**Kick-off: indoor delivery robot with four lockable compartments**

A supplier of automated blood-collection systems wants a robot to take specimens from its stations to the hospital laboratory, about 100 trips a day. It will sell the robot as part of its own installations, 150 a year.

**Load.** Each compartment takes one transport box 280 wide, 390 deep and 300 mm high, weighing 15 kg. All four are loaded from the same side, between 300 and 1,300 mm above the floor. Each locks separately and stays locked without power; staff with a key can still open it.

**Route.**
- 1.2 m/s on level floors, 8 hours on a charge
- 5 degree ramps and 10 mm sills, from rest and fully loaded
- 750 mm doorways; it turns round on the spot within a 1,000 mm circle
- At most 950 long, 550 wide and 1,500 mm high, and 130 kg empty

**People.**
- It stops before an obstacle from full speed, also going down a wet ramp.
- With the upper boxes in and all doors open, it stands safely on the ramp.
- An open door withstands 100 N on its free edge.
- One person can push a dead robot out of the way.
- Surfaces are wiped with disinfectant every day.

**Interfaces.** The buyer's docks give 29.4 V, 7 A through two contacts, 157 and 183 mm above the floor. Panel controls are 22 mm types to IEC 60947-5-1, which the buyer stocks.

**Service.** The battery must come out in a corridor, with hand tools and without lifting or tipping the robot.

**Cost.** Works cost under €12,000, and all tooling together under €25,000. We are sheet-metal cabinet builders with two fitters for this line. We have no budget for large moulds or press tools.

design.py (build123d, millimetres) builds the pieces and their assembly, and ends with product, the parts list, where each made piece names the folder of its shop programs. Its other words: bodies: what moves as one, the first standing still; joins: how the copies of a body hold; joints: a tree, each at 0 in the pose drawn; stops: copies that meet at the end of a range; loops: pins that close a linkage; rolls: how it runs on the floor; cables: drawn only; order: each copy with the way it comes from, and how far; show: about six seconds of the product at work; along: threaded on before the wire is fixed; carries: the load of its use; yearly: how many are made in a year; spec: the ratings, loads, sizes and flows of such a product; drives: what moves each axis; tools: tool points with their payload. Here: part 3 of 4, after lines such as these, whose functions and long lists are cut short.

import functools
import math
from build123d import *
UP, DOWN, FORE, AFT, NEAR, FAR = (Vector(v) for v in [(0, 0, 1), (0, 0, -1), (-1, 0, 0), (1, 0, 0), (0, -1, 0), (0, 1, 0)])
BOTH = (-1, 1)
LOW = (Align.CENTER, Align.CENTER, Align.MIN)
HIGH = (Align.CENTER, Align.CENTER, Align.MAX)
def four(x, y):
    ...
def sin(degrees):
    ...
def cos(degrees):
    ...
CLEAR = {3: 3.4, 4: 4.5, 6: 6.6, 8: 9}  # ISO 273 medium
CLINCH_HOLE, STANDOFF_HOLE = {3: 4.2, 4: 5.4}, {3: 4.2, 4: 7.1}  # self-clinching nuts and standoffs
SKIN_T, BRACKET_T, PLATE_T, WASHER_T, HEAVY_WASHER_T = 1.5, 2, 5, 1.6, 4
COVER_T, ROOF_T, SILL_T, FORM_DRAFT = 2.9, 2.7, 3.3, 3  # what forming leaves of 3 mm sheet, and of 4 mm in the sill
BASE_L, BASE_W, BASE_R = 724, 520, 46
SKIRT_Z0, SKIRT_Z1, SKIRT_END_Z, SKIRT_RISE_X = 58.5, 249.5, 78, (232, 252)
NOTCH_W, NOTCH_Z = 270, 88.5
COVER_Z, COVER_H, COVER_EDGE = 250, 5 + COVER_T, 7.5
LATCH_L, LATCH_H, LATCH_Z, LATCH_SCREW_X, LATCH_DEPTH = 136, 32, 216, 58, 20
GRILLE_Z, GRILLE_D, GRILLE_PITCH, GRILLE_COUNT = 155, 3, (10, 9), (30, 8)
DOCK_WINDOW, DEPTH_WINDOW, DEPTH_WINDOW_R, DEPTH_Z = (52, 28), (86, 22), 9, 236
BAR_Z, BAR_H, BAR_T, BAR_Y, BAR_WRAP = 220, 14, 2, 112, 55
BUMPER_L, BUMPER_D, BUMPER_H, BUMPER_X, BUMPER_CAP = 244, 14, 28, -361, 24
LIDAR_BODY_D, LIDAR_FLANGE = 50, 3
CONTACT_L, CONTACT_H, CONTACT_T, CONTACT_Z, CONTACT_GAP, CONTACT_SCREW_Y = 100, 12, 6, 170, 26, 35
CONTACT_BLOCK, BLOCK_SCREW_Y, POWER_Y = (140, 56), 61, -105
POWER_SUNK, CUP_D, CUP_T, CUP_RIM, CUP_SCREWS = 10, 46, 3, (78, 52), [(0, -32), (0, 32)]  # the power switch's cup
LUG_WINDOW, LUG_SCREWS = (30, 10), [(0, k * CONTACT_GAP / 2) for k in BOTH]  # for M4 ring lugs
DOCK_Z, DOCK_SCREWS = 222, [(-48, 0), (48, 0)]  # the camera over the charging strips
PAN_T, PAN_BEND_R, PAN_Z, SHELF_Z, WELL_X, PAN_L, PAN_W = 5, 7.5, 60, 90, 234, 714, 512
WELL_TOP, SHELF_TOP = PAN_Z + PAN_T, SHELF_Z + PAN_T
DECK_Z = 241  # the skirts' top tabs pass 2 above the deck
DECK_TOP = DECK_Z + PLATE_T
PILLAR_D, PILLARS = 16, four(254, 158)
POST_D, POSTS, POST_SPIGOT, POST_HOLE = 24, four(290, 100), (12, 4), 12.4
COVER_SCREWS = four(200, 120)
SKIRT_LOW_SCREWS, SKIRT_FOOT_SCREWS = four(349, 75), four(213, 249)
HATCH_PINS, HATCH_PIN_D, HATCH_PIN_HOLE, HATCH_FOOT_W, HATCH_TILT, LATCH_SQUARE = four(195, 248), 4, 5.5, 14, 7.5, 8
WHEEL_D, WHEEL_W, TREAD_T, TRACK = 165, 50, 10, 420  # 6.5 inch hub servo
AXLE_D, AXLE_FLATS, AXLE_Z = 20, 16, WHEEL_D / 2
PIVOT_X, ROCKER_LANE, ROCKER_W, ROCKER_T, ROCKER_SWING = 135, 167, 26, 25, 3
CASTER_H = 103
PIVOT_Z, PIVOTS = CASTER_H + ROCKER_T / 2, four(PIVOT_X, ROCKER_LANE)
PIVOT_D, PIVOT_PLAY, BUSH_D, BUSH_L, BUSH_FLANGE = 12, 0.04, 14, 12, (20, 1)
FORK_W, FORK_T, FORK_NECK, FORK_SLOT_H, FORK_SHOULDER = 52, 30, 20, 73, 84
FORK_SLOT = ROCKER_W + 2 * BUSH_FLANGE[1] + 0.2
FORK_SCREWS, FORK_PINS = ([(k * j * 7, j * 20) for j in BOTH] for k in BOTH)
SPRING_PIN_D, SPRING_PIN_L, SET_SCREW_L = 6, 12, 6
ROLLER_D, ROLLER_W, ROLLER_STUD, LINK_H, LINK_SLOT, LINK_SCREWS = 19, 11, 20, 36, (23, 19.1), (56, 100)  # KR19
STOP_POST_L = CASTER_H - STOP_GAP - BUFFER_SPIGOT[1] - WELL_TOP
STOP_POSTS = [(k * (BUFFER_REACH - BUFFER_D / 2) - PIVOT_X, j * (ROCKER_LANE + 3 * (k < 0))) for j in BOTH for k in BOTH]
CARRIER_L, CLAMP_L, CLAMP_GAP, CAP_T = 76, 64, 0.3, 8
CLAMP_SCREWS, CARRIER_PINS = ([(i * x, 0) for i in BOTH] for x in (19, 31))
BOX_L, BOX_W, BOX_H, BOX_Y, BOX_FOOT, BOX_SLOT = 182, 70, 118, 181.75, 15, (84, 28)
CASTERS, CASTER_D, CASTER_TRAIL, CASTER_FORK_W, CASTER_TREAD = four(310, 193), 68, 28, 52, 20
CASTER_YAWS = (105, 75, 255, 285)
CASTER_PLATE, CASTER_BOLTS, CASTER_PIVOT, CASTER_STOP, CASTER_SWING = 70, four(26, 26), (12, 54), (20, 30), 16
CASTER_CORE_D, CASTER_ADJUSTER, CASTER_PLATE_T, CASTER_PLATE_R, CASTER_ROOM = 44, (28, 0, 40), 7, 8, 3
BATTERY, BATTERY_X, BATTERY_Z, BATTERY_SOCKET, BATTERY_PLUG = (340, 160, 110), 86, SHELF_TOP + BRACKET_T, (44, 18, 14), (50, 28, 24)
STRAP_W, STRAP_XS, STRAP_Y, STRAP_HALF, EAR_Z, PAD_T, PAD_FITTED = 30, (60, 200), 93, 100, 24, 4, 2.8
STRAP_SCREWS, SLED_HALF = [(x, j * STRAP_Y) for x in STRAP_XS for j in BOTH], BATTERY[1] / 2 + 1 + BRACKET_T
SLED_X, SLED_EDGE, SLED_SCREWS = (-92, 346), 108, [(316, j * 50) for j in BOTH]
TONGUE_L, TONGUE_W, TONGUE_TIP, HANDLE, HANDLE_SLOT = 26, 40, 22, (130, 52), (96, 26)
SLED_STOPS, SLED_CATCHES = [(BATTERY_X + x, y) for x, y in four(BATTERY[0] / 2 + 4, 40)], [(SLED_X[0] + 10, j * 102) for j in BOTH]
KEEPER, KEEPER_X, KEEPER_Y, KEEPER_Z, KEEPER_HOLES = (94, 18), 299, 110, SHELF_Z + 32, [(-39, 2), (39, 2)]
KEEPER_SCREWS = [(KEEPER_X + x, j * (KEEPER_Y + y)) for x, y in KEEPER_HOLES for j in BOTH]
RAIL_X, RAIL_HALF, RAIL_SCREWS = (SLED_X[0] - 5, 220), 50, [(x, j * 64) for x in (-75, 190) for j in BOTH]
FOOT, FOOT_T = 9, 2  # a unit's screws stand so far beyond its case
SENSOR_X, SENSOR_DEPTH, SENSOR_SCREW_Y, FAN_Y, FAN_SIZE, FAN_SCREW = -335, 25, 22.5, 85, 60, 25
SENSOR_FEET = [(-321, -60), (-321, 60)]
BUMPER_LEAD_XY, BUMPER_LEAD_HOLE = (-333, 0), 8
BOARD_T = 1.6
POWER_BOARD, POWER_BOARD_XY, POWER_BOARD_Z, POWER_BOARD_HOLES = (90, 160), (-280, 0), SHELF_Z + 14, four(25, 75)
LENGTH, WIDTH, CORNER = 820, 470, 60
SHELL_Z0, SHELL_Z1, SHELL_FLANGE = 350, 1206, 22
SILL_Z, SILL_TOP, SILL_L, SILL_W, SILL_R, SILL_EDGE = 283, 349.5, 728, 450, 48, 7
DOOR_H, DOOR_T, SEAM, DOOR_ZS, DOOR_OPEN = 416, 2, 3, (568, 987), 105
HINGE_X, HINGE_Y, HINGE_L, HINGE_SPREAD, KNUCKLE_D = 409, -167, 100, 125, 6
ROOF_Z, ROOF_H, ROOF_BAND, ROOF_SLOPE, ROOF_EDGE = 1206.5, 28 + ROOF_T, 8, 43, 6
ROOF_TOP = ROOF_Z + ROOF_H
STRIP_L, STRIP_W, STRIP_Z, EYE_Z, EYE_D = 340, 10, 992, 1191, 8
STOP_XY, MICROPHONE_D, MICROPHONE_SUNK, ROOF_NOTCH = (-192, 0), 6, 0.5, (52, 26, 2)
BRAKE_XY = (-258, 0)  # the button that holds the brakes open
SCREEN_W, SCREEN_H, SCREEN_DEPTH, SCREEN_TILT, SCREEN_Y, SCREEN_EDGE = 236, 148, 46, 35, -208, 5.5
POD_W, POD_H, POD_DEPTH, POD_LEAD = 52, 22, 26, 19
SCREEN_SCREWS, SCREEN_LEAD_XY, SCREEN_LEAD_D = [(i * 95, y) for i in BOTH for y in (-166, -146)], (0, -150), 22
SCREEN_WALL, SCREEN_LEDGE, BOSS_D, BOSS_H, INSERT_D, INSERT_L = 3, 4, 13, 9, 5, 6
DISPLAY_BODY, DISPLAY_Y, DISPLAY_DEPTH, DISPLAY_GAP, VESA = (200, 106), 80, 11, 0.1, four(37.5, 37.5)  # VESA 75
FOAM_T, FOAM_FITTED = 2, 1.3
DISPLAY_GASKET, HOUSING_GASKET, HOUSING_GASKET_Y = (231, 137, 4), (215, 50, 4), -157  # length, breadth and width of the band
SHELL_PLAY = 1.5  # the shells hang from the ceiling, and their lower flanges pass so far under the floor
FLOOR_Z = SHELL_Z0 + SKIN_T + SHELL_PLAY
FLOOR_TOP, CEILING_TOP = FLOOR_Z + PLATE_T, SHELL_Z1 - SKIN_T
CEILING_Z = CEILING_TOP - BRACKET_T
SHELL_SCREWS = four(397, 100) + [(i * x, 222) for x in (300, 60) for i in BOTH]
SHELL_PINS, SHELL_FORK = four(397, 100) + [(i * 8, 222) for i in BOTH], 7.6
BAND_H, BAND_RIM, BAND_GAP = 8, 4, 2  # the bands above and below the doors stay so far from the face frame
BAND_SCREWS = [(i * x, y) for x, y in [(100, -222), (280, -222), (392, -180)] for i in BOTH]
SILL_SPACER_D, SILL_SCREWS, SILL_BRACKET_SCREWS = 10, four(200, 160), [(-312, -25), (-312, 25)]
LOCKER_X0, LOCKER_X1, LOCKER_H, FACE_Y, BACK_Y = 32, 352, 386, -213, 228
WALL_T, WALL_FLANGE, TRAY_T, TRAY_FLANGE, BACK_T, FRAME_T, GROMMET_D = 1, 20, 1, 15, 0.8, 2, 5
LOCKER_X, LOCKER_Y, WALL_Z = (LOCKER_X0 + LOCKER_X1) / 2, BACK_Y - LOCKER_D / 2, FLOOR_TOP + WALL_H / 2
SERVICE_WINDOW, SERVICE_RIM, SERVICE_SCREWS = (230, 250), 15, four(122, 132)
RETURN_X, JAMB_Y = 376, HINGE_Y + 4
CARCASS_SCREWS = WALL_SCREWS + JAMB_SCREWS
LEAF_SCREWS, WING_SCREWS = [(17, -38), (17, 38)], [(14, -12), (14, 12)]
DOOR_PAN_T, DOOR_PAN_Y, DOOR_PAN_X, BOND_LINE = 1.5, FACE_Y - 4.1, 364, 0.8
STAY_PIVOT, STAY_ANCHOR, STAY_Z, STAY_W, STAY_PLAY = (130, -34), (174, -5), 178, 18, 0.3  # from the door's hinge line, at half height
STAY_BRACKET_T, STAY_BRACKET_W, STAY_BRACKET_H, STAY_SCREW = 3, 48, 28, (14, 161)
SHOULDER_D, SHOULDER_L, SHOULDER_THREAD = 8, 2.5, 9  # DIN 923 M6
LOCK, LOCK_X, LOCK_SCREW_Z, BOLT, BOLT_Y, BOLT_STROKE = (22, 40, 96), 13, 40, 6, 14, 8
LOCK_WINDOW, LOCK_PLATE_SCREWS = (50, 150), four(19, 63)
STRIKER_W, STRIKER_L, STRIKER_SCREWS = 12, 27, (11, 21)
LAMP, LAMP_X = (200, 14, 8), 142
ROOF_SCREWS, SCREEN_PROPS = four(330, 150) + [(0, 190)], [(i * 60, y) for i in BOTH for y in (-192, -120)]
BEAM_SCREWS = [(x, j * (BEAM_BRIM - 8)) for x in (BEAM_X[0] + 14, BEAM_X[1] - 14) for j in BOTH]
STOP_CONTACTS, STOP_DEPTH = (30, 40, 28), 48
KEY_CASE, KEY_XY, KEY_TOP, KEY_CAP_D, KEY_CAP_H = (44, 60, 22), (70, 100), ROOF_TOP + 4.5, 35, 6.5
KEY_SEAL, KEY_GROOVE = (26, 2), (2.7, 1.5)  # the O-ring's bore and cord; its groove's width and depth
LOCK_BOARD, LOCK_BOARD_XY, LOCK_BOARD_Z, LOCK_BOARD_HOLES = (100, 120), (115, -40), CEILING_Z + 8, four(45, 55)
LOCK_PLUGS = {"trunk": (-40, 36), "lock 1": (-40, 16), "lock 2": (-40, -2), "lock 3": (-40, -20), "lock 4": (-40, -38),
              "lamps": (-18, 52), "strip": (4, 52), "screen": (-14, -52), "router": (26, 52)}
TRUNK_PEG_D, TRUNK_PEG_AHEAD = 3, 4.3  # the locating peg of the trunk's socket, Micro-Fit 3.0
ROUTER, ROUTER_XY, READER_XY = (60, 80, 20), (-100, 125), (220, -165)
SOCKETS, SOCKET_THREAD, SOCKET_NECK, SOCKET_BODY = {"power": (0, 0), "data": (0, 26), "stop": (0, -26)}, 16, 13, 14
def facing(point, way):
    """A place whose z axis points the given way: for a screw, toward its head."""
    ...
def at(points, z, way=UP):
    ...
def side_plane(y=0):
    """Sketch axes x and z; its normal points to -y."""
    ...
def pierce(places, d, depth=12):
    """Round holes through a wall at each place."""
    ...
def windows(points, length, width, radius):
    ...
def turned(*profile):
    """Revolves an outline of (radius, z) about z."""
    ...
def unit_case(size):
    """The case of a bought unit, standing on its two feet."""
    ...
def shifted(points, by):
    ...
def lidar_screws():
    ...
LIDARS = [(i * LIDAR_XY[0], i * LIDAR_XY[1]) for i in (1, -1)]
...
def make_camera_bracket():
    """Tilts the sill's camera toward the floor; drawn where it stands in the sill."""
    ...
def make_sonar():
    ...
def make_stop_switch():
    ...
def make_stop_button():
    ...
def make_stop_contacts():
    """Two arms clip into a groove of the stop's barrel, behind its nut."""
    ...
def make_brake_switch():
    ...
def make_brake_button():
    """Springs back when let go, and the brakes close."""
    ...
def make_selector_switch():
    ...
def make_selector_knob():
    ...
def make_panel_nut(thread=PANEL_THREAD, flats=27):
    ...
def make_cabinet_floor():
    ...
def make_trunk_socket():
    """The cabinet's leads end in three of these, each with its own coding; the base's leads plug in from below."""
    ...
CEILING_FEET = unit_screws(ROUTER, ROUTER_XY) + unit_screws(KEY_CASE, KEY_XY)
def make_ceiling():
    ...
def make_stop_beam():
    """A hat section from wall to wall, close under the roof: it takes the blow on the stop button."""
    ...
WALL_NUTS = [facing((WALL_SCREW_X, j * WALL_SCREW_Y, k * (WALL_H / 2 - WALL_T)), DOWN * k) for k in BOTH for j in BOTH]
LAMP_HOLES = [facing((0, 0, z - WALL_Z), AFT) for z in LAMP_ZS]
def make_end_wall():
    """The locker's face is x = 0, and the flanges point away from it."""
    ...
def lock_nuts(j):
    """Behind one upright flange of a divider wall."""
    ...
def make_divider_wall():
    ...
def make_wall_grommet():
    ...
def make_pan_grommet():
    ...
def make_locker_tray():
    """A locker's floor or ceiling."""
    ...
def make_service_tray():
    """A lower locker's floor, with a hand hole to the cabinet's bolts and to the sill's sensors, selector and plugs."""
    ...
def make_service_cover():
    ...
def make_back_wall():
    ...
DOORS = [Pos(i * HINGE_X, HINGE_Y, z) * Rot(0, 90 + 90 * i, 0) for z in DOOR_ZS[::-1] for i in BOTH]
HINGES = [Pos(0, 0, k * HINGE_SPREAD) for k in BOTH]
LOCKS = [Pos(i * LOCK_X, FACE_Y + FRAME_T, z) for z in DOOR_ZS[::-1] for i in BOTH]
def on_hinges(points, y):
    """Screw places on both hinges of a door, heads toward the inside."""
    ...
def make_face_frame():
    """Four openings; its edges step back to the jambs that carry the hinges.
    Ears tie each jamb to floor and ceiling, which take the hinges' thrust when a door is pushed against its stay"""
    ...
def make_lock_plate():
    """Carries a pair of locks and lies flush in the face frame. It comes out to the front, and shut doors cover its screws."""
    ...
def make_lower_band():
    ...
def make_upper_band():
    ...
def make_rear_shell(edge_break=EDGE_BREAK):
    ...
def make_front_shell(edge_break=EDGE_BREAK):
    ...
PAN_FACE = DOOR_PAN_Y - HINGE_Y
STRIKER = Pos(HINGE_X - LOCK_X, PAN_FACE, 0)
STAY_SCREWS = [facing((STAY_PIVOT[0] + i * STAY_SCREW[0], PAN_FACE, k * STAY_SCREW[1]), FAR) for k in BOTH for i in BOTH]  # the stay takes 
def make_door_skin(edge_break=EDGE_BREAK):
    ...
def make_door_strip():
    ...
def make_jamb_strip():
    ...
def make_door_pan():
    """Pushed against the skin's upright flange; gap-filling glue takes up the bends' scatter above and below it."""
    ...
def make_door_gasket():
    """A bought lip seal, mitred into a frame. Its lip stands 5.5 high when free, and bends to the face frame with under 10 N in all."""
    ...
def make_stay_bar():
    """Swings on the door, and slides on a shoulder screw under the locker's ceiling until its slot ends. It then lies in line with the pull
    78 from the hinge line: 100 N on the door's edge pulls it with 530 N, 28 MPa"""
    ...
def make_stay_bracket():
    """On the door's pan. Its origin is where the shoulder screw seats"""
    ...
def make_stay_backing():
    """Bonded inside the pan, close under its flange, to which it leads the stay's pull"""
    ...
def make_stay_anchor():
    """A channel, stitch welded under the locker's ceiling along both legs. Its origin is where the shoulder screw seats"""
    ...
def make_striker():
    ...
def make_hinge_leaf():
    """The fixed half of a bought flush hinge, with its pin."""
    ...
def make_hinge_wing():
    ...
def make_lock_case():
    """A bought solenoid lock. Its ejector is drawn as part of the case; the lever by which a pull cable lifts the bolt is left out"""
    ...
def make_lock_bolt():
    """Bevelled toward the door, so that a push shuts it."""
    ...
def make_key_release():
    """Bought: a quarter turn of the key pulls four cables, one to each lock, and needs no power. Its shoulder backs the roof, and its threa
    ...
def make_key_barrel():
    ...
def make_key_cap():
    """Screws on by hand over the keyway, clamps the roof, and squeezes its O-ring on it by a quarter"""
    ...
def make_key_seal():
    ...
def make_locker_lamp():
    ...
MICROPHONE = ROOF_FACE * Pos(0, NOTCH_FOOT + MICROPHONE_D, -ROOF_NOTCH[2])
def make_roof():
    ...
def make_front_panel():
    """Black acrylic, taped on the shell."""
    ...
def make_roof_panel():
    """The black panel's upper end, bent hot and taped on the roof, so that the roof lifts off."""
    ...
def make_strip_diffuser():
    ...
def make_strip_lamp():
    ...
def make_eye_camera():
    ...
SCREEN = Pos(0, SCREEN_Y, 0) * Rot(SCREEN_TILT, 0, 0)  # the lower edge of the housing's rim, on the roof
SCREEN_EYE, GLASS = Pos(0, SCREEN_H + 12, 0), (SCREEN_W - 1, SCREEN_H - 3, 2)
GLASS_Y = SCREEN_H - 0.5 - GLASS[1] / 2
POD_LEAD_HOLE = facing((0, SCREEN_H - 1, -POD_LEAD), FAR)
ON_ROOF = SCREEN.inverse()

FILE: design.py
DISPLAY_SEAT = DISPLAY_GAP - DISPLAY_DEPTH
DISPLAY_SCREWS = at(shifted(VESA, (0, DISPLAY_Y)), DISPLAY_SEAT - SCREEN_LEDGE, DOWN)


def screen_form(wall=0, above=8):
    """The housing's outside, or with wall the room in it, carried on above the rim. The roof cuts off its lower end."""
    inset = wall - above * math.tan(math.radians(FORM_DRAFT))
    with BuildPart() as form:
        with BuildSketch(Plane.XY.offset(above)):
            with Locations((0, SCREEN_H - inset)):
                Rectangle(SCREEN_W - 2 * inset, 2 * SCREEN_H, align=(Align.CENTER, Align.MAX))
        extrude(amount=wall - SCREEN_DEPTH - above, taper=FORM_DRAFT)
        split(bisect_by=Plane(ON_ROOF).offset(wall))
        fillet([e for e in form.edges() if e.center().Z < 0], SCREEN_EDGE - wall)
    return form.part


def gasket_plan(size, play=0):
    length, breadth, width = size
    with BuildSketch() as plan:
        RectangleRounded(length + 2 * play, breadth + 2 * play, width + 3 + play)
        windows([(0, 0)], length - 2 * (width + play), breadth - 2 * (width + play), 3 - play)
    return plan.sketch


def foam_gasket(size):
    """Closed-cell foam, squeezed by 35 percent"""
    with BuildPart() as gasket:
        extrude(gasket_plan(size), amount=FOAM_T)
    return gasket.part


def make_display_gasket():
    return foam_gasket(DISPLAY_GASKET)


def make_housing_gasket():
    return foam_gasket(HOUSING_GASKET)


DISPLAY_GROOVE, HOUSING_GROOVE = Pos(0, GLASS_Y, DISPLAY_GAP - FOAM_FITTED), ON_ROOF * facing((0, HOUSING_GASKET_Y, FOAM_FITTED), UP) * Rot(180, 0, 0)


def make_screen_housing():
    """Four screws from behind draw the display onto its bosses, and the border of its glass onto a gasket in the ledge.
    Four more, from under the roof, go into inserts; a second gasket rings them and the leads' hole."""
    outside, room = screen_form(), screen_form(SCREEN_WALL)
    with BuildPart() as housing:
        add(outside)
        add(split(room, Plane.XY.offset(-SCREEN_LEDGE), Keep.BOTTOM, mode=Mode.PRIVATE), mode=Mode.SUBTRACT)
        split(bisect_by=Plane.XY, keep=Keep.BOTTOM)
        with BuildSketch():
            with Locations((0, DISPLAY_Y)):
                RectangleRounded(*(v + 4 for v in DISPLAY_BODY), 3)
        extrude(amount=-SCREEN_LEDGE - 1, mode=Mode.SUBTRACT)
        with Locations(*at(shifted(VESA, (0, DISPLAY_Y)), DISPLAY_SEAT)):
            Cylinder(BOSS_D / 2, SCREEN_DEPTH + DISPLAY_SEAT - 1, align=HIGH)
        split(bisect_by=Plane(ON_ROOF))
        split(bisect_by=side_plane(2), keep=Keep.BOTTOM)
        with Locations(*[ON_ROOF * p for p in at(SCREEN_SCREWS, 0)]):
            Cylinder(BOSS_D / 2 - 1, BOSS_H, align=LOW)
            Cylinder(INSERT_D / 2, INSERT_L + 1.5, align=LOW, mode=Mode.SUBTRACT)
        with Locations(*DISPLAY_SCREWS):
            Cylinder(4.5, SCREEN_DEPTH, align=LOW, mode=Mode.SUBTRACT)
        pierce(DISPLAY_SCREWS, CLEAR[4], SCREEN_LEDGE)
        for place, size in [(DISPLAY_GROOVE, DISPLAY_GASKET), (HOUSING_GROOVE, HOUSING_GASKET)]:
            extrude(place * gasket_plan(size, 0.5), amount=FOAM_T, mode=Mode.SUBTRACT)
        pierce([ON_ROOF * Pos(*SCREEN_LEAD_XY)], SCREEN_LEAD_D, SCREEN_WALL + 1)
        pierce([POD_LEAD_HOLE], 8, SCREEN_WALL + 1)
    return housing.part


def make_camera_pod():
    with BuildPart() as pod:
        with BuildSketch() as face:
            with Locations((0, SCREEN_H - 2)):
                Trapezoid(POD_W, POD_H + 2, 58, align=(Align.CENTER, Align.MIN))
            fillet(face.vertices().group_by(Axis.Y)[-1], 10)
        extrude(amount=-POD_DEPTH)
        add(screen_form(), mode=Mode.SUBTRACT)
        with Locations(SCREEN_EYE):
            Cylinder(EYE_D / 2 + 0.15, 10, align=HIGH, mode=Mode.SUBTRACT)
            Cylinder(3, POD_LEAD, align=HIGH, mode=Mode.SUBTRACT)
        pierce([POD_LEAD_HOLE], 8, 15)
    return pod.part


DISPLAY, PICTURE = SCREEN * Pos(0, GLASS_Y, DISPLAY_GAP), (222, 125)  # 10.1 inch, 16:9
VESA_HOLES = at(shifted(VESA, (0, DISPLAY_Y - GLASS_Y)), -DISPLAY_DEPTH, DOWN)


def make_display():
    with BuildPart() as display:
        Box(*GLASS, align=LOW)
        fillet(display.edges().filter_by(Axis.Z), 3)
        with Locations((0, 0, GLASS[2])):
            Box(*PICTURE, 1, align=HIGH, mode=Mode.SUBTRACT)
        with Locations((0, DISPLAY_Y - GLASS_Y)):
            Box(*DISPLAY_BODY, DISPLAY_DEPTH, align=HIGH)
        pierce(VESA_HOLES, 4, 8)
    return display.part


def make_display_glass():
    with BuildPart() as glass:
        Box(*PICTURE, 1, align=LOW)
    return glass.part


def capsule(d, length):
    with BuildPart() as unit:
        Cylinder(d / 2, length, align=HIGH)
        chamfer(unit.edges().filter_by(GeomType.CIRCLE), 0.4)
    return unit.part


def make_screen_camera():
    return capsule(EYE_D, 10)


def make_microphone():
    """Its collar is glued to the roof's inside."""
    with BuildPart() as microphone:
        add(capsule(MICROPHONE_D - 0.2, 6))
        with Locations((0, 0, MICROPHONE_SUNK - ROOF_T - 0.1)):
            Cylinder(MICROPHONE_D, 1.5, align=HIGH)
    return microphone.part


def make_lock_board():
    with BuildPart() as bare:
        add(board(LOCK_BOARD, LOCK_BOARD_HOLES))
        pierce(at(shifted([LOCK_PLUGS["trunk"]], (-TRUNK_PEG_AHEAD, 0)), 0), TRUNK_PEG_D)
    return bare.part


def make_router():
    with BuildPart() as router:
        unit_case(ROUTER)
    return router.part


def make_card_reader():
    return block(60, 40, 8)


# ---- Fasteners

def make_button_screw(d, length):
    """ISO 7380."""
    head, height, key = {3: (5.7, 1.65, 2), 4: (7.6, 2.2, 2.5), 6: (10.5, 3.3, 4), 8: (14, 4.4, 5)}[d]
    with BuildPart() as screw:
        with BuildSketch(Plane.XZ):
            with BuildLine():
                Polyline((0.4 * d, height), (0, height), (0, -length), (0.4 * d, -length), (d / 2, 0.1 * d - length), (d / 2, 0), (head / 2, 0), (head / 2, 0.15 * height))
                RadiusArc((head / 2, 0.15 * height), (0.4 * d, height), -0.6 * head)
            make_face()
        revolve(axis=Axis.Z)
        with BuildSketch(Plane.XY.offset(height)):
            RegularPolygon(key / 2, 6, major_radius=False)
        extrude(amount=-0.6 * height, mode=Mode.SUBTRACT)
    return screw.part


def make_roof_screw():
    """A pin in its socket keeps ordinary keys out."""
    with BuildPart() as screw:
        add(make_button_screw(4, 10))
        Cylinder(0.5, 2, align=LOW)
    return screw.part


def make_cap_screw():
    """ISO 4762 M4 x 5."""
    with BuildPart() as screw:
        turned((0, -5), (1.6, -5), (2, -4.6), (2, 0), (3.5, 0), (3.5, 3.6), (3.1, 4), (0, 4))
        with BuildSketch(Plane.XY.offset(4)):
            RegularPolygon(1.5, 6, major_radius=False)
        extrude(amount=-2, mode=Mode.SUBTRACT)
    return screw.part


def make_thumb_screw():
    """DIN 464 M4 x 8."""
    with BuildPart() as screw:
        turned((0, -8), (1.6, -8), (2, -7.6), (2, 0), (4, 0), (4, 6), (8, 6), (8, 9.5), (0, 9.5))
    return screw.part


def make_clinch_nut(d):
    """The knurl and undercut that the sheet flows into are left out"""
    body, height = {3: (6.3, 1.5), 4: (7.9, 2)}[d]
    with BuildPart() as nut:
        shank = CLINCH_HOLE[d] / 2
        turned((d / 2, -0.9), (shank, -0.9), (shank, 0), (body / 2, 0), (body / 2, height), (d / 2, height))
    return nut.part


def make_standoff(d, length):
    """Self-clinching; the flush head that the sheet flows round is left out"""
    return ring(d / 2, STANDOFF_HOLE[d] / 2, 0, length)


def make_washer(d):
    """ISO 7089."""
    return ring(d / 2 + 0.2, d, 0, WASHER_T)


def make_heavy_washer():
    """DIN 7349 M8."""
    return ring(4.2, 10.5, 0, HEAVY_WASHER_T)


def make_set_screw():
    """ISO 4026 M6."""
    with BuildPart() as screw:
        turned((0, -SET_SCREW_L), (2.4, -SET_SCREW_L), (3, 0.6 - SET_SCREW_L), (3, 0), (0, 0))
        with BuildSketch():
            RegularPolygon(1.5, 6, major_radius=False)
        extrude(amount=-3, mode=Mode.SUBTRACT)
    return screw.part


def make_shoulder_screw():
    """DIN 923 M6, its origin on the shoulder's end. It is brass, on which the stainless stay does not gall."""
    r, top = SHOULDER_D / 2, SHOULDER_L + 3.1
    with BuildPart() as screw:
        turned((0, -SHOULDER_THREAD), (2.4, -SHOULDER_THREAD), (3, 0.6 - SHOULDER_THREAD), (3, 0), (r, 0), (r, SHOULDER_L), (6.5, SHOULDER_L), (6.5, top - 0.5),
               (6, top), (0, top))
        with Locations((0, 0, top)):
            Box(14, 1.6, 1.6, align=HIGH, mode=Mode.SUBTRACT)
    return screw.part


def make_insert():
    return ring(2, INSERT_D / 2, -INSERT_L, 0)


# ---- Where each copy stands, how it is joined, and the order of assembly

AT, JOINS, BODIES = {}, [], {"frame": []}


def put(piece, *places, body=None):
    """Places copies of a piece and gives their names."""
    first = len(AT.setdefault(piece, [])) + 1
    AT[piece] += places
    names = [f"{piece}-{first + k}" for k in range(len(places))]
    if body:
        BODIES.setdefault(body, []).extend(names)
    return names


def join(copies, others, how):
    JOINS.extend([a, b, how] for a in copies for b in others)
    return copies


def step(copies, way=None, travel=40, **more):
    return [{"put": copies, **({"from": list(way), "travel": travel} if way else {}), **more}]


def group(name, steps, way=None, travel=None, **more):
    return [{"group": name, "steps": steps}] + step(["@" + name], way, travel, **more)


def axis_of(place):
    return tuple(round(v, 6) for v in Plane(place).z_dir)


def fit(piece, places, body=None, into=None, how="press", travel=25, side=1):
    """Steps that bring in small parts, each along its own axis."""
    ways = {}
    for name, place in zip(put(piece, *places, body=body), places):
        ways.setdefault(axis_of(place), []).append(name)
        join([name], into or [], how)
    return [s for way, names in ways.items() for s in step(names, Vector(way) * side, travel)]


def standing(points, z):
    return [Pos(x, y, z) for x, y in points]

def pivoted(name, steps, centre):
    """A rocker, built by steps, in its fork; then on the pan."""
    place = Pos(*centre, WELL_TOP)
    fork, pivot = put("Pivot fork", place), place * FORK_PIVOT
    fitted = step(fork) + fit("Spring pin", [place * p for p in at(FORK_PINS, SPRING_PIN_L - PAN_T, DOWN)], into=fork)
    for k in BOTH:
        bush = join(put("Pivot bush", pivot * facing((0, 0, k * FORK_SLOT / 2), DOWN * k)), fork, "press")
        fitted += step(bush, path=[[0, -k * BUSH_L, 0], [0, 0, -PIVOT_Z]])
    steps = (steps + group(fork[0].lower(), fitted, UP, 80) + fit("Pivot pin", [pivot * Pos(0, 0, FORK_W / 2)], name, travel=60)
             + fit("Set screw", at([centre], PIVOT_Z - (PIVOT_D - PIVOT_PLAY) / 2 - SET_SCREW_L, DOWN), name))
    return group(name, steps, UP, 200) + fit("Screw M6x16", at(shifted(FORK_SCREWS, centre), PAN_Z, DOWN))


def suspension(side, j):
    """One side's drive wheel and its two rockers."""
    drive, idler, wheel, y = side + " drive rocker", side + " idler rocker", side + " wheel", j * ROCKER_LANE
    hub, cap_z = Pos(0, j * TRACK / 2, AXLE_Z) * Rot(-90 * j, 0, 0), AXLE_Z - AXLE_FLATS / 2 - CAP_T
    lane = Pos(0, 0, PIVOT_Z) * Rot(90 - 90 * j, 0, 0)
    flank = lane * Location(side_plane(ROCKER_LANE - ROCKER_W / 2))
    front, carrier = put("Drive rocker", lane * Rot(0, 180, 0), body=drive), put("Wheel carrier", Pos(0, y, CASTER_H), body=drive)
    motor = (put("Motor stator", hub, body=drive) + put("Motor brake", hub, body=drive) + put("Motor encoder", hub, body=drive)
             + put("Motor bearing", *[hub * Pos(0, 0, k * (BEARING_Z + BEARING_W / 2)) for k in BOTH], body=drive)
             + put("Motor hub", hub, body=wheel) + put("Motor magnets", hub, body=wheel) + put("Tyre", hub, body=wheel))
    driven = (step(front) + fit("Spring pin", at(shifted(CARRIER_PINS, (0, y)), CASTER_H + SPRING_PIN_L / 2, DOWN), drive, front)
              + step(carrier, DOWN) + step(motor, DOWN, 60) + step(put("Axle cap", Pos(0, y, cap_z), body=drive), DOWN)
              + fit("Screw M8x50", at(shifted(CLAMP_SCREWS, (0, y)), cap_z, DOWN), drive, travel=55) + fit("Link roller", [flank], drive))
    steps = pivoted(drive, driven, (-PIVOT_X, y)) + pivoted(idler, step(put("Idler rocker", lane, body=idler)), (PIVOT_X, y))
    return (steps + fit("Washer M8", [flank * Pos(x, 0) for x in LINK_SCREWS], idler) + fit("Link plate", [flank * Pos(0, 0, WASHER_T)], idler)
            + fit("Screw M8x25", [flank * Pos(x, 0, WASHER_T + CAP_T) for x in LINK_SCREWS], idler, travel=30)
            + step(put("Wheel box", Pos(0, j * BOX_Y, WELL_TOP) * Rot(0, 0, 90 - 90 * j)), UP, 200))


def rocker_of(centre):
    return ("left" if centre[1] < 0 else "right") + (" drive rocker" if centre[0] < 0 else " idler rocker")


def rocker_stops():
    steps = step(put("Stop post", *standing(STOP_POSTS, WELL_TOP)), UP) + fit("Screw M6x16", at(STOP_POSTS, PAN_Z, DOWN))
    for n, centre in enumerate(STOP_POSTS, 1):
        steps += fit("Buffer", at([centre], WELL_TOP + STOP_POST_L), into=[f"Stop post-{n}"])
    return steps


def caster(n, centre, yaw):
    swivel, arm, wheel, place = f"caster {n} swivel", f"caster {n} arm", f"caster {n} wheel", Pos(centre) * Rot(0, 0, yaw)
    axle = place * Pos(-CASTER_TRAIL, 0, CASTER_D / 2)
    twins = [axle * facing((0, 2 * j, 0), FAR * j) for j in BOTH]
    parts = (put("Caster plate", Pos(centre), body=rocker_of(centre)) + put("Caster fork", place, body=swivel) + put("Caster arm", place, body=arm)
             + put("Caster adjuster", place * facing(CASTER_ADJUSTER, AFT) * Pos(0, 0, 10), body=swivel)
             + put("Caster pin", place * facing((CASTER_PIVOT[0], 0, CASTER_PIVOT[1]), FAR), body=arm)
             + put("Caster pin", place * facing((CASTER_STOP[0], 0, CASTER_STOP[1]), FAR), body=swivel)
             + put("Caster axle", axle * Rot(90, 0, 0), body=wheel) + put("Caster core", *twins, body=wheel) + put("Caster wheel", *twins, body=wheel))
    return step(parts, DOWN, 60) + fit("Screw M6x35", at(shifted(CASTER_BOLTS, centre), CASTER_H + ROCKER_T), rocker_of(centre), travel=40)


def sensor_plate():
    def ahead(y, z):
        return Location(Plane(origin=(SENSOR_X, y, z), x_dir=FAR, z_dir=FORE))
    steps = step(put("Sensor bracket", Pos()))
    for piece, place, holes in [("Depth camera", ahead(0, DEPTH_Z), CAMERA_SCREWS), ("Dock camera", ahead(0, GRILLE_Z), CAMERA_SCREWS),
                                ("Fan", ahead(FAN_Y, GRILLE_Z), FAN_SCREWS), ("Speaker", ahead(-FAN_Y, GRILLE_Z), FAN_SCREWS)]:
        steps += step(put(piece, place), FORE) + fit("Screw M3x6", [place * p for p in at(holes, -BRACKET_T, DOWN)])
    return group("sensor plate", steps, UP, 160) + fit("Screw M4x6", at(SENSOR_FEET, SHELF_TOP + BRACKET_T))


def hatch(side, turn):
    """Opens without tools: a quarter turn of the lever, then it tilts out and lifts off with its two pins. The far one is"""
    body, lever, latch = side + " hatch", side + " latch", turn * Location(side_plane(-BASE_W / 2)) * Pos(0, LATCH_Z)
    out, cam, feet = Vector(axis_of(latch)), latch * Pos(0, 0, -LATCH_DEPTH - BRACKET_T), [turn * p for p in standing(HATCH_PINS[::2], WELL_TOP)]
    panel = put("Hatch", turn, body=body)
    steps = step(panel)
    for place in feet:
        foot = join(put("Hatch foot", place, body=body), panel, "weld")
        steps += group(foot[0].lower(), step(foot) + fit("Hatch pin", [place * Pos(0, 0, SKIN_T)], body, foot, "weld"), -out, 20)
    steps += (step(put("Hatch latch", latch, body=body) + put("Latch lever", latch, body=lever), out)
              + fit("Screw M4x6", [latch * p for p in at([(i * LATCH_SCREW_X, 0) for i in BOTH], -SKIN_T, DOWN)], body)
              + step(put("Latch cam", cam, body=lever), -out) + fit("Washer M6", [cam * Rot(180, 0, 0)], lever)
              + fit("Screw M6x12", [cam * facing((0, 0, -WASHER_T), DOWN)], lever))
    return group(body, steps, path=[[0, 0, 10], list(out * 60)])


def battery_sled():
    sled = put("Battery sled", Pos(0, 0, SHELF_TOP))
    steps = (step(sled) + fit("Battery stop", at(SLED_STOPS, BATTERY_Z), into=sled, how="weld")
             + fit("Clinch nut M4", at(STRAP_SCREWS + SLED_CATCHES, SHELF_TOP + EAR_Z, DOWN), into=sled)
             + fit("Cap screw", at(SLED_CATCHES, BATTERY_Z + EAR_Z)))
    battery = put("Battery", Pos(BATTERY_X, 0, BATTERY_Z))
    steps += step(battery, UP)
    for x in STRAP_XS:
        strap = put("Battery strap", Pos(x, 0, BATTERY_Z + EAR_Z))
        pad = fit("Battery pad", at([(x, 0)], BATTERY_Z + BATTERY[2] + PAD_FITTED, DOWN), into=strap, how="glue")
        steps += group(strap[0].lower(), step(strap) + pad, UP, 120)
    steps += fit("Screw M4x6", at(STRAP_SCREWS, BATTERY_Z + EAR_Z + BRACKET_T))
    keepers = put("Sled keeper", *[Pos(KEEPER_X, j * KEEPER_Y, KEEPER_Z) * Rot(0, 0, 90 - 90 * j) for j in BOTH])
    return (group("battery", steps, path=[[TONGUE_L, 0, 0], [0, 0, 160]]) + step(keepers, UP) + fit("Screw M4x8", at(KEEPER_SCREWS, KEEPER_Z + BRACKET_T))
            + fit("Thumb screw", at(SLED_SCREWS, BATTERY_Z)))


def skirt(name, turn):
    shell = put(name, turn)
    steps = step(shell)
    for place in [turn * p for p in BAR_PLACES]:
        bar = join(put("Light bar", place), shell, "glue")
        lamp = place * Location(Plane(origin=(-BAR_BACK, 74, 0), x_dir=FAR, z_dir=AFT))
        steps += step(bar, axis_of(place * facing((0, 0, 0), (-cos(BAR_WRAP / 2), -sin(BAR_WRAP / 2), 0))), 20) + fit("Bar lamp", [lamp], into=shell, how="glue")
    return shell, steps


def rear_fittings(shell):
    wall = Location(Plane(origin=(BASE_L / 2, 0, CONTACT_Z), x_dir=FAR, z_dir=AFT))
    ends = [(i * BLOCK_SCREW_Y, 0) for i in BOTH]
    contacts = (step(put("Contact block", wall)) + step(put("Charging contact", *[wall * Pos(0, k * CONTACT_GAP / 2, PLATE_T) for k in BOTH]), AFT)
                + fit("Screw M4x10", [wall * p for p in at(four(CONTACT_SCREW_Y, CONTACT_GAP / 2), 0, DOWN)])
                + fit("Cap screw", [wall * p for p in at(LUG_SCREWS, PLATE_T, DOWN)]))
    back, depth = Location(Plane(origin=(-SENSOR_X, 0, DOCK_Z), x_dir=FAR, z_dir=AFT)), SENSOR_X + BASE_L / 2
    bracket = put("Dock bracket", back)
    eye = (step(bracket) + fit("Clinch nut M4", [back * p for p in at(DOCK_SCREWS, depth - 2 * SKIN_T, DOWN)], into=bracket)
           + fit("Dock camera", [back], travel=30) + fit("Screw M3x6", [back * p for p in at(CAMERA_SCREWS, -SKIN_T, DOWN)]))
    seat = wall * Pos(POWER_Y, 0)
    power = step(put("Switch cup", seat)) + panel_switch("Power switch", "Power knob", seat * Pos(0, 0, -POWER_SUNK), CUP_T)
    return (fit("Clinch nut M4", [wall * p for p in at(ends, -SKIN_T, DOWN)], into=shell) + group("contacts", contacts, AFT, 30)
            + fit("Screw M4x10", [wall * p for p in at(ends, PLATE_T)])
            + fit("Clinch nut M4", [seat * p for p in at(CUP_SCREWS, -SKIN_T, DOWN)], into=shell) + group("power switch", power, AFT, 60)
            + fit("Screw M4x8", [seat * p for p in at(CUP_SCREWS, CUP_T)])
            + group("dock camera", eye, FORE, 30) + fit("Screw M4x6", [back * p for p in at(DOCK_SCREWS, depth)]))


def over_casters(i):
    """A skirt is lifted so that its feet pass the casters."""
    return [[i * 62, 0, 0], [0, 0, 10], [i * 150, 0, 0]]


def post_bolts(z, way, *onward):
    path = [list(way * 50), *onward]
    return step(put("Heavy washer", *at(POSTS, z, way)), path=path) + step(put("Screw M8x20", *at(POSTS, z + way.Z * HEAVY_WASHER_T, way)), path=path)


def base():
    pan = put("Chassis pan", Pos(0, 0, PAN_Z))
    steps = (step(pan) + fit("Standoff M4x32", at(KEEPER_SCREWS, SHELF_Z), into=pan, side=-1, travel=40)
             + fit("Standoff M3x14", at(POWER_BOARD_POSTS, SHELF_Z), into=pan, side=-1) + fit("Pan grommet", at([BUMPER_LEAD_XY], SHELF_Z), travel=10, side=-1))
    for piece, (_, centre) in UNITS.items():
        steps += step(put(piece, Pos(*centre, WELL_TOP)), UP, 200)
    steps += fit("Screw M4x6", at(UNIT_SCREWS, WELL_TOP + FOOT_T)) + rocker_stops() + suspension("left", -1) + suspension("right", 1)
    for n, stance in enumerate(zip(CASTERS, CASTER_YAWS), 1):
        steps += caster(n, *stance)
    steps += (step(put("Sled rail", Pos(0, 0, WELL_TOP)), UP, 200)
              + fit("Screw M4x6", at(BOX_FEET, WELL_TOP + SKIN_T) + at(RAIL_SCREWS, WELL_TOP + BRACKET_T)) + sensor_plate()
              + step(put("Power board", Pos(*POWER_BOARD_XY, POWER_BOARD_Z)), UP, 150) + fit("Screw M3x6", at(POWER_BOARD_POSTS, POWER_BOARD_Z + BOARD_T))
              + battery_sled() + step(put("Pillar", *standing(PILLARS, SHELF_TOP)), UP) + fit("Screw M6x16", at(PILLARS, SHELF_Z, DOWN))
              + hatch("left", Pos()) + hatch("right", Rot(0, 0, 180)))
    deck = put("Deck", Pos(0, 0, DECK_Z))
    fitted = (step(deck) + fit("Standoff M4x14", at(COVER_SCREWS, DECK_Z), into=deck, side=-1)
              + step(put("Waist post", *standing(POSTS, DECK_TOP - POST_SPIGOT[1])), UP) + post_bolts(DECK_Z, DOWN)
              + step(put("Lidar", *standing(LIDARS, DECK_Z)), DOWN, 50) + fit("Screw M3x8", at(lidar_screws(), DECK_Z - LIDAR_FLANGE, DOWN)))
    for piece, (_, centre) in DECK_UNITS.items():
        fitted += step(put(piece, Pos(*centre, DECK_Z) * Rot(180, 0, 0)), DOWN)
    fitted += fit("Screw M4x8", at(DECK_UNIT_SCREWS, DECK_Z - FOOT_T, DOWN))
    return (steps + group("deck", fitted, UP, 60) + fit("Screw M8x20", at(PIVOTS, DECK_TOP)) + fit("Screw M6x16", at(PILLARS, DECK_TOP))
            + step(put("Trunk sleeve", Pos(0, 0, DECK_Z)), UP)
            + step(put("Base cover", Pos(0, 0, COVER_Z)), UP, 120) + fit("Screw M4x10", at(COVER_SCREWS, COVER_Z + COVER_H)))


def closing():
    """The battery's plug and the skirts go in last, and so come out again with the cabinet in place."""
    steps = (fit("Battery plug", [AT["Battery"][0] * BATTERY_FACE], into=["Battery-1"], travel=120)
             + group("front skirt", skirt("Front skirt", Pos())[1], path=over_casters(-1)))
    shell, fitted = skirt("Rear skirt", Rot(0, 0, 180))
    return (steps + group("rear skirt", fitted + rear_fittings(shell), path=over_casters(1))
            + fit("Screw M4x6", at(SKIRT_FOOT_SCREWS, SKIRT_Z0, DOWN) + at(SKIRT_LOW_SCREWS[2:], NOTCH_Z, DOWN))
            + step(put("Bumper", Pos(BUMPER_X, 0, NOTCH_Z)), DOWN, 30) + fit("Screw M4x10", at(SKIRT_LOW_SCREWS[:2], NOTCH_Z - 4.5, DOWN)))


def stay_point(door, point):
    """An upright place at the height of a door's stay."""
    x, y, z = (door * Pos(*point)).position
    return Pos(x, y, z + STAY_Z)


def carcass():
    """Stainless sheet, welded at its flanges. The silicone beads in the lockers' corners and round the service covers are left out"""
    frame, back = put("Face frame", Pos()), put("Back wall", Location(side_plane(BACK_Y + BACK_T)) * Pos(0, WALL_Z))
    steps, walls = step(frame), {}
    for i in BOTH:
        for piece, x, away in [("Divider wall", LOCKER_X0, -i), ("End wall", LOCKER_X1, i)]:
            place = Pos(i * x, LOCKER_Y, WALL_Z) * Rot(0, 0, 90 - 90 * away)
            wall = join(put(piece, place), frame + back, "weld")
            walls[i] = walls.get(i, []) + wall
            nuts = fit("Hardened clinch nut M4", [place * p for p in WALL_NUTS], into=wall)
            if piece == "Divider wall":
                nuts += fit("Hardened clinch nut M3", [place * p for p in lock_nuts(i)], into=wall)
            steps += group(wall[0].lower(), step(wall) + nuts, FAR, 60)
    lamps = []
    for i in BOTH:
        for z in DOOR_ZS:
            for k in BOTH:
                place, lowest = Pos(i * LOCKER_X, LOCKER_Y, z + k * LOCKER_H / 2) * Rot(0, 90 - 90 * k, 0), z == DOOR_ZS[0] and k < 0
                tray = join(put("Service tray" if lowest else "Locker tray", place), walls[i] + frame + back, "weld")
                fittings = fit("Hardened clinch nut M3", [place * p for p in at(SERVICE_SCREWS, TRAY_T)], into=tray) if lowest else []
                if k > 0:
                    anchors = [stay_point(d, STAY_ANCHOR) for d in DOORS if d.position == Vector(i * HINGE_X, HINGE_Y, z)]
                    fittings = fit("Stay anchor", anchors, into=tray, how="weld", side=-1)
                steps += group(tray[0].lower(), step(tray) + fittings, FAR, 460) if fittings else step(tray, FAR, 460)
            lamps += join(put("Locker lamp", Pos(i * LAMP_X, LOCKER_Y, z + LOCKER_H / 2) * Rot(180, 0, 0)), tray, "glue")
    grommets = fit("Wall grommet", [wall * hole for wall in AT["Divider wall"] for hole in LAMP_HOLES], travel=6, side=-1)
    return steps + step(back, FAR) + grommets + step(lamps, DOWN, 20)


def locker_fittings():
    steps = []
    for place in AT["Service tray"]:
        steps += (step(put("Service cover", place * Rot(180, 0, 0)), path=[[0, 0, 20], [0, -400, 0]])
                  + fit("Screw M3x6", [place * p for p in at(SERVICE_SCREWS, -SKIN_T, DOWN)]))
    return steps


def locks():
    """Each pair is screwed to its plate on the bench, and goes in from the front with its leads plugged."""
    steps = []
    for z in DOOR_ZS[::-1]:
        face = Location(side_plane(FACE_Y)) * Pos(0, z)
        plate = put("Lock plate", face * Pos(0, 0, -FRAME_T))
        pair = step(plate)
        for n, place in enumerate(LOCKS, 1):
            if place.position.Z == z:
                pair += step(put("Lock case", place) + put("Lock bolt", place, body=f"bolt {n}"), FAR)
        pair += fit("Screw M3x6", [face * p for p in at(four(LOCK_X, LOCK_SCREW_Z), 0)])
        steps += group(plate[0].lower(), pair, NEAR, 80) + fit("Screw M3x6", [face * p for p in at(LOCK_PLATE_SCREWS, 0)])
    return steps


def door(n, place):
    body, behind = f"door {n}", JAMB_Y - HINGE_Y + FRAME_T + PLATE_T
    skin, pan = put("Door skin", place, body=body), put("Door pan", place, body=body)
    holes = sorted((place * p for p in STAY_SCREWS), key=lambda p: p.position.Z)
    spare, used, pivot, anchor = holes[:2], holes[2:], stay_point(place, STAY_PIVOT), stay_point(place, STAY_ANCHOR)
    backing = Location(side_plane(DOOR_PAN_Y - DOOR_PAN_T)) * Pos(pivot.position.X, used[0].position.Z)
    lining = (step(pan) + fit("Clinch nut M3", [place * STRIKER * facing((0, -DOOR_PAN_T, z), NEAR) for z in STRIKER_SCREWS], body, pan)
              + fit("Clinch nut M4", [p * facing((0, 0, -DOOR_PAN_T), DOWN) for p in spare], body, pan) + fit("Stay backing", [backing], body, pan, "glue"))
    steps = (step(skin) + step(join(put("Door strip", place * Location(side_plane(-SEAM / 2 - DOOR_T)), body=body), skin, "glue"), Plane(place).x_dir)
             + group(body + " pan", lining, FAR, 60) + step(put("Striker", place * STRIKER, body=body), FAR)
             + fit("Screw M3x6", [place * STRIKER * facing((0, BRACKET_T, z), FAR) for z in STRIKER_SCREWS], body)
             + fit("Door gasket", [place * Location(Plane(origin=(HINGE_X - LOCKER_X, PAN_FACE, 0), x_dir=AFT, z_dir=FAR))], body, pan, "glue"))
    bar = Location(Plane(origin=pivot.position + DOWN * (SHOULDER_L + BRACKET_T) / 2, x_dir=anchor.position - pivot.position, z_dir=UP))
    steps += (step(put("Stay bracket", pivot, body=body), FAR) + fit("Screw M4x10", [p * Pos(0, 0, STAY_BRACKET_T) for p in used], body) + fit("Screw M4x6", spare, body)
              + fit("Stay bar", [bar], f"stay {n}", side=-1) + fit("Shoulder screw", [pivot * Rot(180, 0, 0)], body))
    join(pan, skin, "glue")
    for hinge in HINGES:
        steps += step(put("Hinge leaf", place * hinge) + put("Hinge wing", place * hinge, body=body), FAR)
    steps += fit("Screw M4x10", [place * p for p in on_hinges(WING_SCREWS, SEAM / 2)], body)
    door_open = {name: list(NEAR * WIDTH) for name in BODIES[body]}
    return (group(body, steps, NEAR, 200, aside={f"Lock bolt-{n}": [0, 0, BOLT_STROKE]})
            + step(put("Jamb strip", place * Location(side_plane(behind))), FAR) + fit("Screw M4x12", [place * p for p in on_hinges(LEAF_SCREWS, behind)])
            + step(put("Shoulder screw", anchor * Rot(180, 0, 0)), path=[[0, 0, -40], [0, -150, 0]], aside=door_open))


def panel_switch(body, moving, place, wall):
    """A 22 mm switch from outside, and its nut from inside."""
    way = Vector(axis_of(place))
    return step(put(body, place) + put(moving, place, body=moving.lower()), way) + step(put("Panel nut", place * Pos(0, 0, -wall - 4)), -way, 30)


def sill():
    lift = Pos(0, 0, SILL_Z)
    tub, bracket = put("Sill", lift), put("Camera bracket", lift)
    eye = (step(bracket) + fit("Clinch nut M4", at(SILL_BRACKET_SCREWS, SILL_Z + SILL_T + BRACKET_T), into=bracket)
           + fit("Depth camera", [lift * SILL_CAMERA]) + fit("Screw M3x6", [lift * SILL_CAMERA * p for p in at(CAMERA_SCREWS, -BRACKET_T, DOWN)]))
    return (step(tub) + group("sill camera", eye, -Vector(axis_of(SILL_WINDOW)), 60) + fit("Screw M4x8", at(SILL_BRACKET_SCREWS, SILL_Z, DOWN))
            + fit("Camera bezel", [lift * SILL_WINDOW], into=tub, how="glue")
            + fit("Sonar", [lift * p for p in SONARS], into=tub, how="glue") + panel_switch("Selector switch", "Selector knob", lift * SELECTOR, SILL_T))


def roof():
    top = Pos(0, 0, ROOF_TOP)
    cap, housing = put("Roof", Pos(0, 0, ROOF_Z)), put("Screen housing", top * SCREEN)
    pod, display = join(put("Camera pod", top * SCREEN), housing, "glue"), put("Display", top * DISPLAY)
    display += join(put("Display glass", top * DISPLAY * Pos(0, 0, GLASS[2] - 1)), display, "glue")
    head = (step(housing) + fit("Insert M4x6", at(SCREEN_SCREWS, ROOF_TOP, DOWN), into=housing)
            + step(pod, axis_of(SCREEN * POD_LEAD_HOLE)) + fit("Screen camera", [top * SCREEN * SCREEN_EYE], into=pod, how="glue")
            + fit("Display gasket", [top * SCREEN * DISPLAY_GROOVE]) + step(display, axis_of(SCREEN))
            + fit("Screw M4x10", [top * SCREEN * p for p in DISPLAY_SCREWS], travel=50) + fit("Housing gasket", [top * SCREEN * HOUSING_GROOVE], into=housing, how="glue"))
    screen = group("screen", head, UP, 40) + fit("Screw M4x8", at(SCREEN_SCREWS, ROOF_TOP - ROOF_T, DOWN))
    return (step(cap) + screen + step(join(put("Roof panel", Pos()), cap, "glue"), UP)
            + panel_switch("Stop switch", "Stop button", Pos(*STOP_XY, ROOF_TOP), ROOF_T)
            + panel_switch("Brake switch", "Brake button", Pos(*BRAKE_XY, ROOF_TOP), ROOF_T)
            + fit("Stop contacts", at([STOP_XY], ROOF_TOP - STOP_DEPTH), into=["Stop switch-1"], how="snap", side=-1)
            + fit("Microphone", [Pos(0, 0, ROOF_Z) * MICROPHONE * Pos(0, 0, -MICROPHONE_SUNK)], into=cap, how="glue", side=-1, travel=10)
            + fit("Card reader", [Pos(*READER_XY, ROOF_TOP - ROOF_T) * Rot(180, 0, 0)], into=cap, how="glue"))


def cabinet():
    """What is lowered onto the waist posts: floor, lockers, ceiling and sill."""
    ceiling, board_posts = put("Ceiling", Pos(0, 0, CEILING_Z)), shifted(LOCK_BOARD_HOLES, LOCK_BOARD_XY)
    steps = (step(put("Cabinet floor", Pos(0, 0, FLOOR_Z))) + fit("Cap screw", at(SHELL_PINS, FLOOR_Z, DOWN))
             + step(put("Lower band", Pos(0, 0, SHELL_Z0)), DOWN) + fit("Screw M4x8", at(BAND_SCREWS, SHELL_Z0, DOWN))
             + fit("Trunk socket", at(SOCKETS.values(), FLOOR_TOP)) + fit("Socket nut", at(SOCKETS.values(), FLOOR_Z, DOWN))
             + step(put("Sill spacer", *standing(SILL_SCREWS, SILL_Z + SILL_T)), DOWN) + fit("Screw M4x12", at(SILL_SCREWS, FLOOR_TOP))
             + group("carcass", carcass(), UP, 40) + fit("Screw M4x8", at(CARCASS_SCREWS, FLOOR_Z, DOWN)))
    steps += group("ceiling", step(ceiling) + fit("Clinch nut M4", at(SHELL_SCREWS + BEAM_SCREWS + CEILING_FEET, CEILING_Z, DOWN), into=ceiling)
                   + step(put("Upper band", Pos(0, 0, SHELL_Z1 - BAND_H)), DOWN) + fit("Screw M4x6", at(BAND_SCREWS, CEILING_TOP))
                   + fit("Standoff M4x32", at(ROOF_SCREWS + SCREEN_PROPS, CEILING_Z), into=ceiling, side=-1, travel=40)
                   + fit("Standoff M3x8", at(board_posts, CEILING_Z), into=ceiling, side=-1), UP, 30)
    key = Pos(*KEY_XY, CEILING_TOP)
    return (steps + fit("Screw M4x6", at(CARCASS_SCREWS, CEILING_TOP))
            + step(put("Lock board", Pos(*LOCK_BOARD_XY, LOCK_BOARD_Z)) + put("Router", Pos(*ROUTER_XY, CEILING_TOP)) + put("Stop beam", Pos(0, 0, CEILING_TOP)), UP)
            + step(put("Key release", key) + put("Key barrel", key, body="key barrel"), UP)
            + fit("Screw M3x6", at(board_posts, LOCK_BOARD_Z + BOARD_T))
            + fit("Screw M4x6", at(CEILING_FEET, CEILING_TOP + FOOT_T) + at(BEAM_SCREWS, CEILING_TOP + SKIN_T))
            + group("sill", sill(), DOWN, 120) + fit("Screw M4x10", at(SILL_SCREWS, SILL_Z, DOWN)))


def cladding():
    """Doors, shells and roof go on, and come off again, with the cabinet standing on its base."""
    def on_front(depth, z, way):
        return Location(Plane(origin=(depth - LENGTH / 2, 0, z), x_dir=UP, z_dir=way))

    def drawn_off(i):
        return [[0, 0, SHELL_PLAY / 2], [i * 430, 0, 0]]

    steps = [s for n, place in enumerate(DOORS, 1) for s in door(n, place)]
    front = put("Front shell", Pos())
    steps += group("front shell", step(front) + fit("Strip lamp", [on_front(SKIN_T, STRIP_Z, AFT)], into=front, how="glue")
                   + fit("Eye camera", [on_front(SKIN_T, EYE_Z, FORE)], into=front, how="glue", side=-1), path=drawn_off(-1))
    steps += step(put("Rear shell", Pos()), path=drawn_off(1)) + fit("Screw M4x6", at(SHELL_SCREWS, SHELL_Z1))
    return (steps + step(join(put("Front panel", Pos()), front, "glue"), FORE) + fit("Strip diffuser", [on_front(0, STRIP_Z, FORE)], into=front, how="glue")
            + group("roof", roof(), UP, 60) + fit("Roof screw", at(ROOF_SCREWS, ROOF_TOP))
            + fit("Key seal", at([KEY_XY], ROOF_TOP + KEY_GROOVE[1] / 2)) + fit("Key cap", at([KEY_XY], ROOF_TOP)))


# Every screw has a locking patch on its thread.
ORDER = base() + group("cabinet", cabinet(), UP, 90) + post_bolts(FLOOR_TOP, UP, [0, -400, 0]) + locker_fittings() + locks() + cladding() + closing()

if __name__ == "__main__":
    def copies(piece, part):
        return [place * part for place in AT[piece]]

    assembly = Compound(children=[
        *copies("Chassis pan", make_chassis_pan()),  # Chassis pan
        *copies("Pan grommet", make_pan_grommet()),  # Pan grommet
        *copies("Caster plate", make_caster_plate()),  # Caster plate
        *copies("Caster fork", make_caster_fork()),  # Caster fork
        *copies("Caster arm", make_caster_arm()),  # Caster arm
        *copies("Caster adjuster", make_caster_adjuster()),  # Caster adjuster
        *copies("Caster pin", make_caster_pin()),  # Caster pin
        *copies("Caster axle", make_caster_axle()),  # Caster axle
        *copies("Caster core", make_caster_core()),  # Caster core
        *copies("Caster wheel", make_caster_wheel()),  # Caster wheel
        *copies("Wheel carrier", make_wheel_carrier()),  # Wheel carrier
        *copies("Motor stator", make_motor_stator()),  # Motor stator
        *copies("Motor brake", make_motor_brake()),  # Motor brake
        *copies("Motor encoder", make_motor_encoder()),  # Motor encoder
        *copies("Motor bearing", make_motor_bearing()),  # Motor bearing

        *copies("Motor hub", make_motor_hub()),  # Motor hub
        *copies("Motor magnets", make_motor_magnets()),  # Motor magnets
        *copies("Tyre", make_tyre()),  # Tyre
        *copies("Axle cap", make_axle_cap()),  # Axle cap
        *copies("Drive rocker", make_drive_rocker()),  # Drive rocker
        *copies("Idler rocker", make_idler_rocker()),  # Idler rocker
        *copies("Link plate", make_link_plate()),  # Link plate
        *copies("Link roller", make_link_roller()),  # Link roller
        *copies("Pivot fork", make_pivot_fork()),  # Pivot fork
        *copies("Pivot bush", make_pivot_bush()),  # Pivot bush
        *copies("Pivot pin", make_pivot_pin()),  # Pivot pin
        *copies("Stop post", make_stop_post()),  # Stop post
        *copies("Buffer", make_buffer()),  # Buffer
        *copies("Wheel box", make_wheel_box()),  # Wheel box
        *copies("Sled rail", make_sled_rail()),  # Sled rail
        *copies("Computer", make_computer()),  # Computer
        *copies("Motor driver", make_motor_driver()),  # Motor driver
        *copies("Contactor", make_contactor()),  # Contactor
        *copies("Isolator", make_isolator()),  # Isolator
        *copies("Branch fuse", make_branch_fuse()),  # Branch fuse
        *copies("Safety relay", make_safety_relay()),  # Safety relay
        *copies("Converter", make_converter()),  # Converter
        *copies("Regulator", make_regulator()),  # Regulator
        *copies("Precharge resistor", make_precharge_resistor()),  # Precharge resistor
        *copies("Release battery", make_release_battery()),  # Release battery
        *copies("Sensor bracket", make_sensor_bracket()),  # Sensor bracket
        *copies("Depth camera", make_depth_camera()),  # Depth camera
        *copies("Dock camera", make_dock_camera()),  # Dock camera
        *copies("Fan", make_fan()),  # Fan
        *copies("Speaker", make_speaker()),  # Speaker
        *copies("Pillar", make_pillar()),  # Pillar
        *copies("Hatch", make_hatch()),  # Hatch
        *copies("Hatch foot", make_hatch_foot()),  # Hatch foot
        *copies("Hatch pin", make_hatch_pin()),  # Hatch pin
        *copies("Hatch latch", make_hatch_latch()),  # Hatch latch
        *copies("Latch lever", make_latch_lever()),  # Latch lever
        *copies("Latch cam", make_latch_cam()),  # Latch cam
        *copies("Deck", make_deck()),  # Deck
        *copies("Lidar", make_lidar()),  # Lidar
        *copies("Trunk sleeve", make_trunk_sleeve()),  # Trunk sleeve
        *copies("Base cover", make_base_cover()),  # Base cover
        *copies("Ceiling", make_ceiling()),  # Ceiling
        *copies("Cabinet floor", make_cabinet_floor()),  # Cabinet floor
        *copies("Trunk socket", make_trunk_socket()),  # Trunk socket
        *copies("Socket nut", make_panel_nut(SOCKET_THREAD, 19)),  # Socket nut
        *copies("Waist post", make_waist_post()),  # Waist post
        *copies("Sill spacer", make_sill_spacer()),  # Sill spacer
        *copies("Face frame", make_face_frame()),  # Face frame
        *copies("Back wall", make_back_wall()),  # Back wall
        *copies("Divider wall", make_divider_wall()),  # Divider wall
        *copies("End wall", make_end_wall()),  # End wall
        *copies("Service tray", make_service_tray()),  # Service tray
        *copies("Service cover", make_service_cover()),  # Service cover
        *copies("Locker tray", make_locker_tray()),  # Locker tray
        *copies("Locker lamp", make_locker_lamp()),  # Locker lamp
        *copies("Wall grommet", make_wall_grommet()),  # Wall grommet
        *copies("Lock plate", make_lock_plate()),  # Lock plate
        *copies("Lock case", make_lock_case()),  # Lock case
        *copies("Lock bolt", make_lock_bolt()),  # Lock bolt
        *copies("Lock board", make_lock_board()),  # Lock board
        *copies("Router", make_router()),  # Router
        *copies("Key release", make_key_release()),  # Key release
        *copies("Key barrel", make_key_barrel()),  # Key barrel
        *copies("Key cap", make_key_cap()),  # Key cap
        *copies("Key seal", make_key_seal()),  # Key seal
        *copies("Stop beam", make_stop_beam()),  # Stop beam
        *copies("Door skin", make_door_skin()),  # Door skin
        *copies("Door pan", make_door_pan()),  # Door pan
        *copies("Door strip", make_door_strip()),  # Door strip
        *copies("Striker", make_striker()),  # Striker
        *copies("Door gasket", make_door_gasket()),  # Door gasket
        *copies("Stay bar", make_stay_bar()),  # Stay bar
        *copies("Stay bracket", make_stay_bracket()),  # Stay bracket
        *copies("Stay backing", make_stay_backing()),  # Stay backing
        *copies("Stay anchor", make_stay_anchor()),  # Stay anchor
        *copies("Hinge leaf", make_hinge_leaf()),  # Hinge leaf
        *copies("Hinge wing", make_hinge_wing()),  # Hinge wing
        *copies("Jamb strip", make_jamb_strip()),  # Jamb strip
        *copies("Front shell", make_front_shell()),  # Front shell
        *copies("Strip lamp", make_strip_lamp()),  # Strip lamp
        *copies("Eye camera", make_eye_camera()),  # Eye camera
        *copies("Rear shell", make_rear_shell()),  # Rear shell
        *copies("Lower band", make_lower_band()),  # Lower band
        *copies("Upper band", make_upper_band()),  # Upper band
        *copies("Sill", make_sill()),  # Sill
        *copies("Camera bracket", make_camera_bracket()),  # Camera bracket
        *copies("Camera bezel", make_camera_bezel()),  # Camera bezel
        *copies("Sonar", make_sonar()),  # Sonar
        *copies("Selector switch", make_selector_switch()),  # Selector switch
        *copies("Selector knob", make_selector_knob()),  # Selector knob
        *copies("Panel nut", make_panel_nut()),  # Panel nut
        *copies("Front panel", make_front_panel()),  # Front panel
        *copies("Strip diffuser", make_strip_diffuser()),  # Strip diffuser
        *copies("Roof", make_roof()),  # Roof
        *copies("Screen housing", make_screen_housing()),  # Screen housing
        *copies("Camera pod", make_camera_pod()),  # Camera pod
        *copies("Display", make_display()),  # Display
        *copies("Display glass", make_display_glass()),  # Display glass
        *copies("Display gasket", make_display_gasket()),  # Display gasket
        *copies("Housing gasket", make_housing_gasket()),  # Housing gasket
        *copies("Screen camera", make_screen_camera()),  # Screen camera
        *copies("Roof panel", make_roof_panel()),  # Roof panel
        *copies("Stop switch", make_stop_switch()),  # Stop switch
        *copies("Stop button", make_stop_button()),  # Stop button
        *copies("Stop contacts", make_stop_contacts()),  # Stop contacts
        *copies("Brake switch", make_brake_switch()),  # Brake switch
        *copies("Brake button", make_brake_button()),  # Brake button
        *copies("Microphone", make_microphone()),  # Microphone
        *copies("Card reader", make_card_reader()),  # Card reader
        *copies("Battery sled", make_battery_sled()),  # Battery sled
        *copies("Battery stop", make_battery_stop()),  # Battery stop
        *copies("Battery", make_battery()),  # Battery
        *copies("Battery strap", make_battery_strap()),  # Battery strap
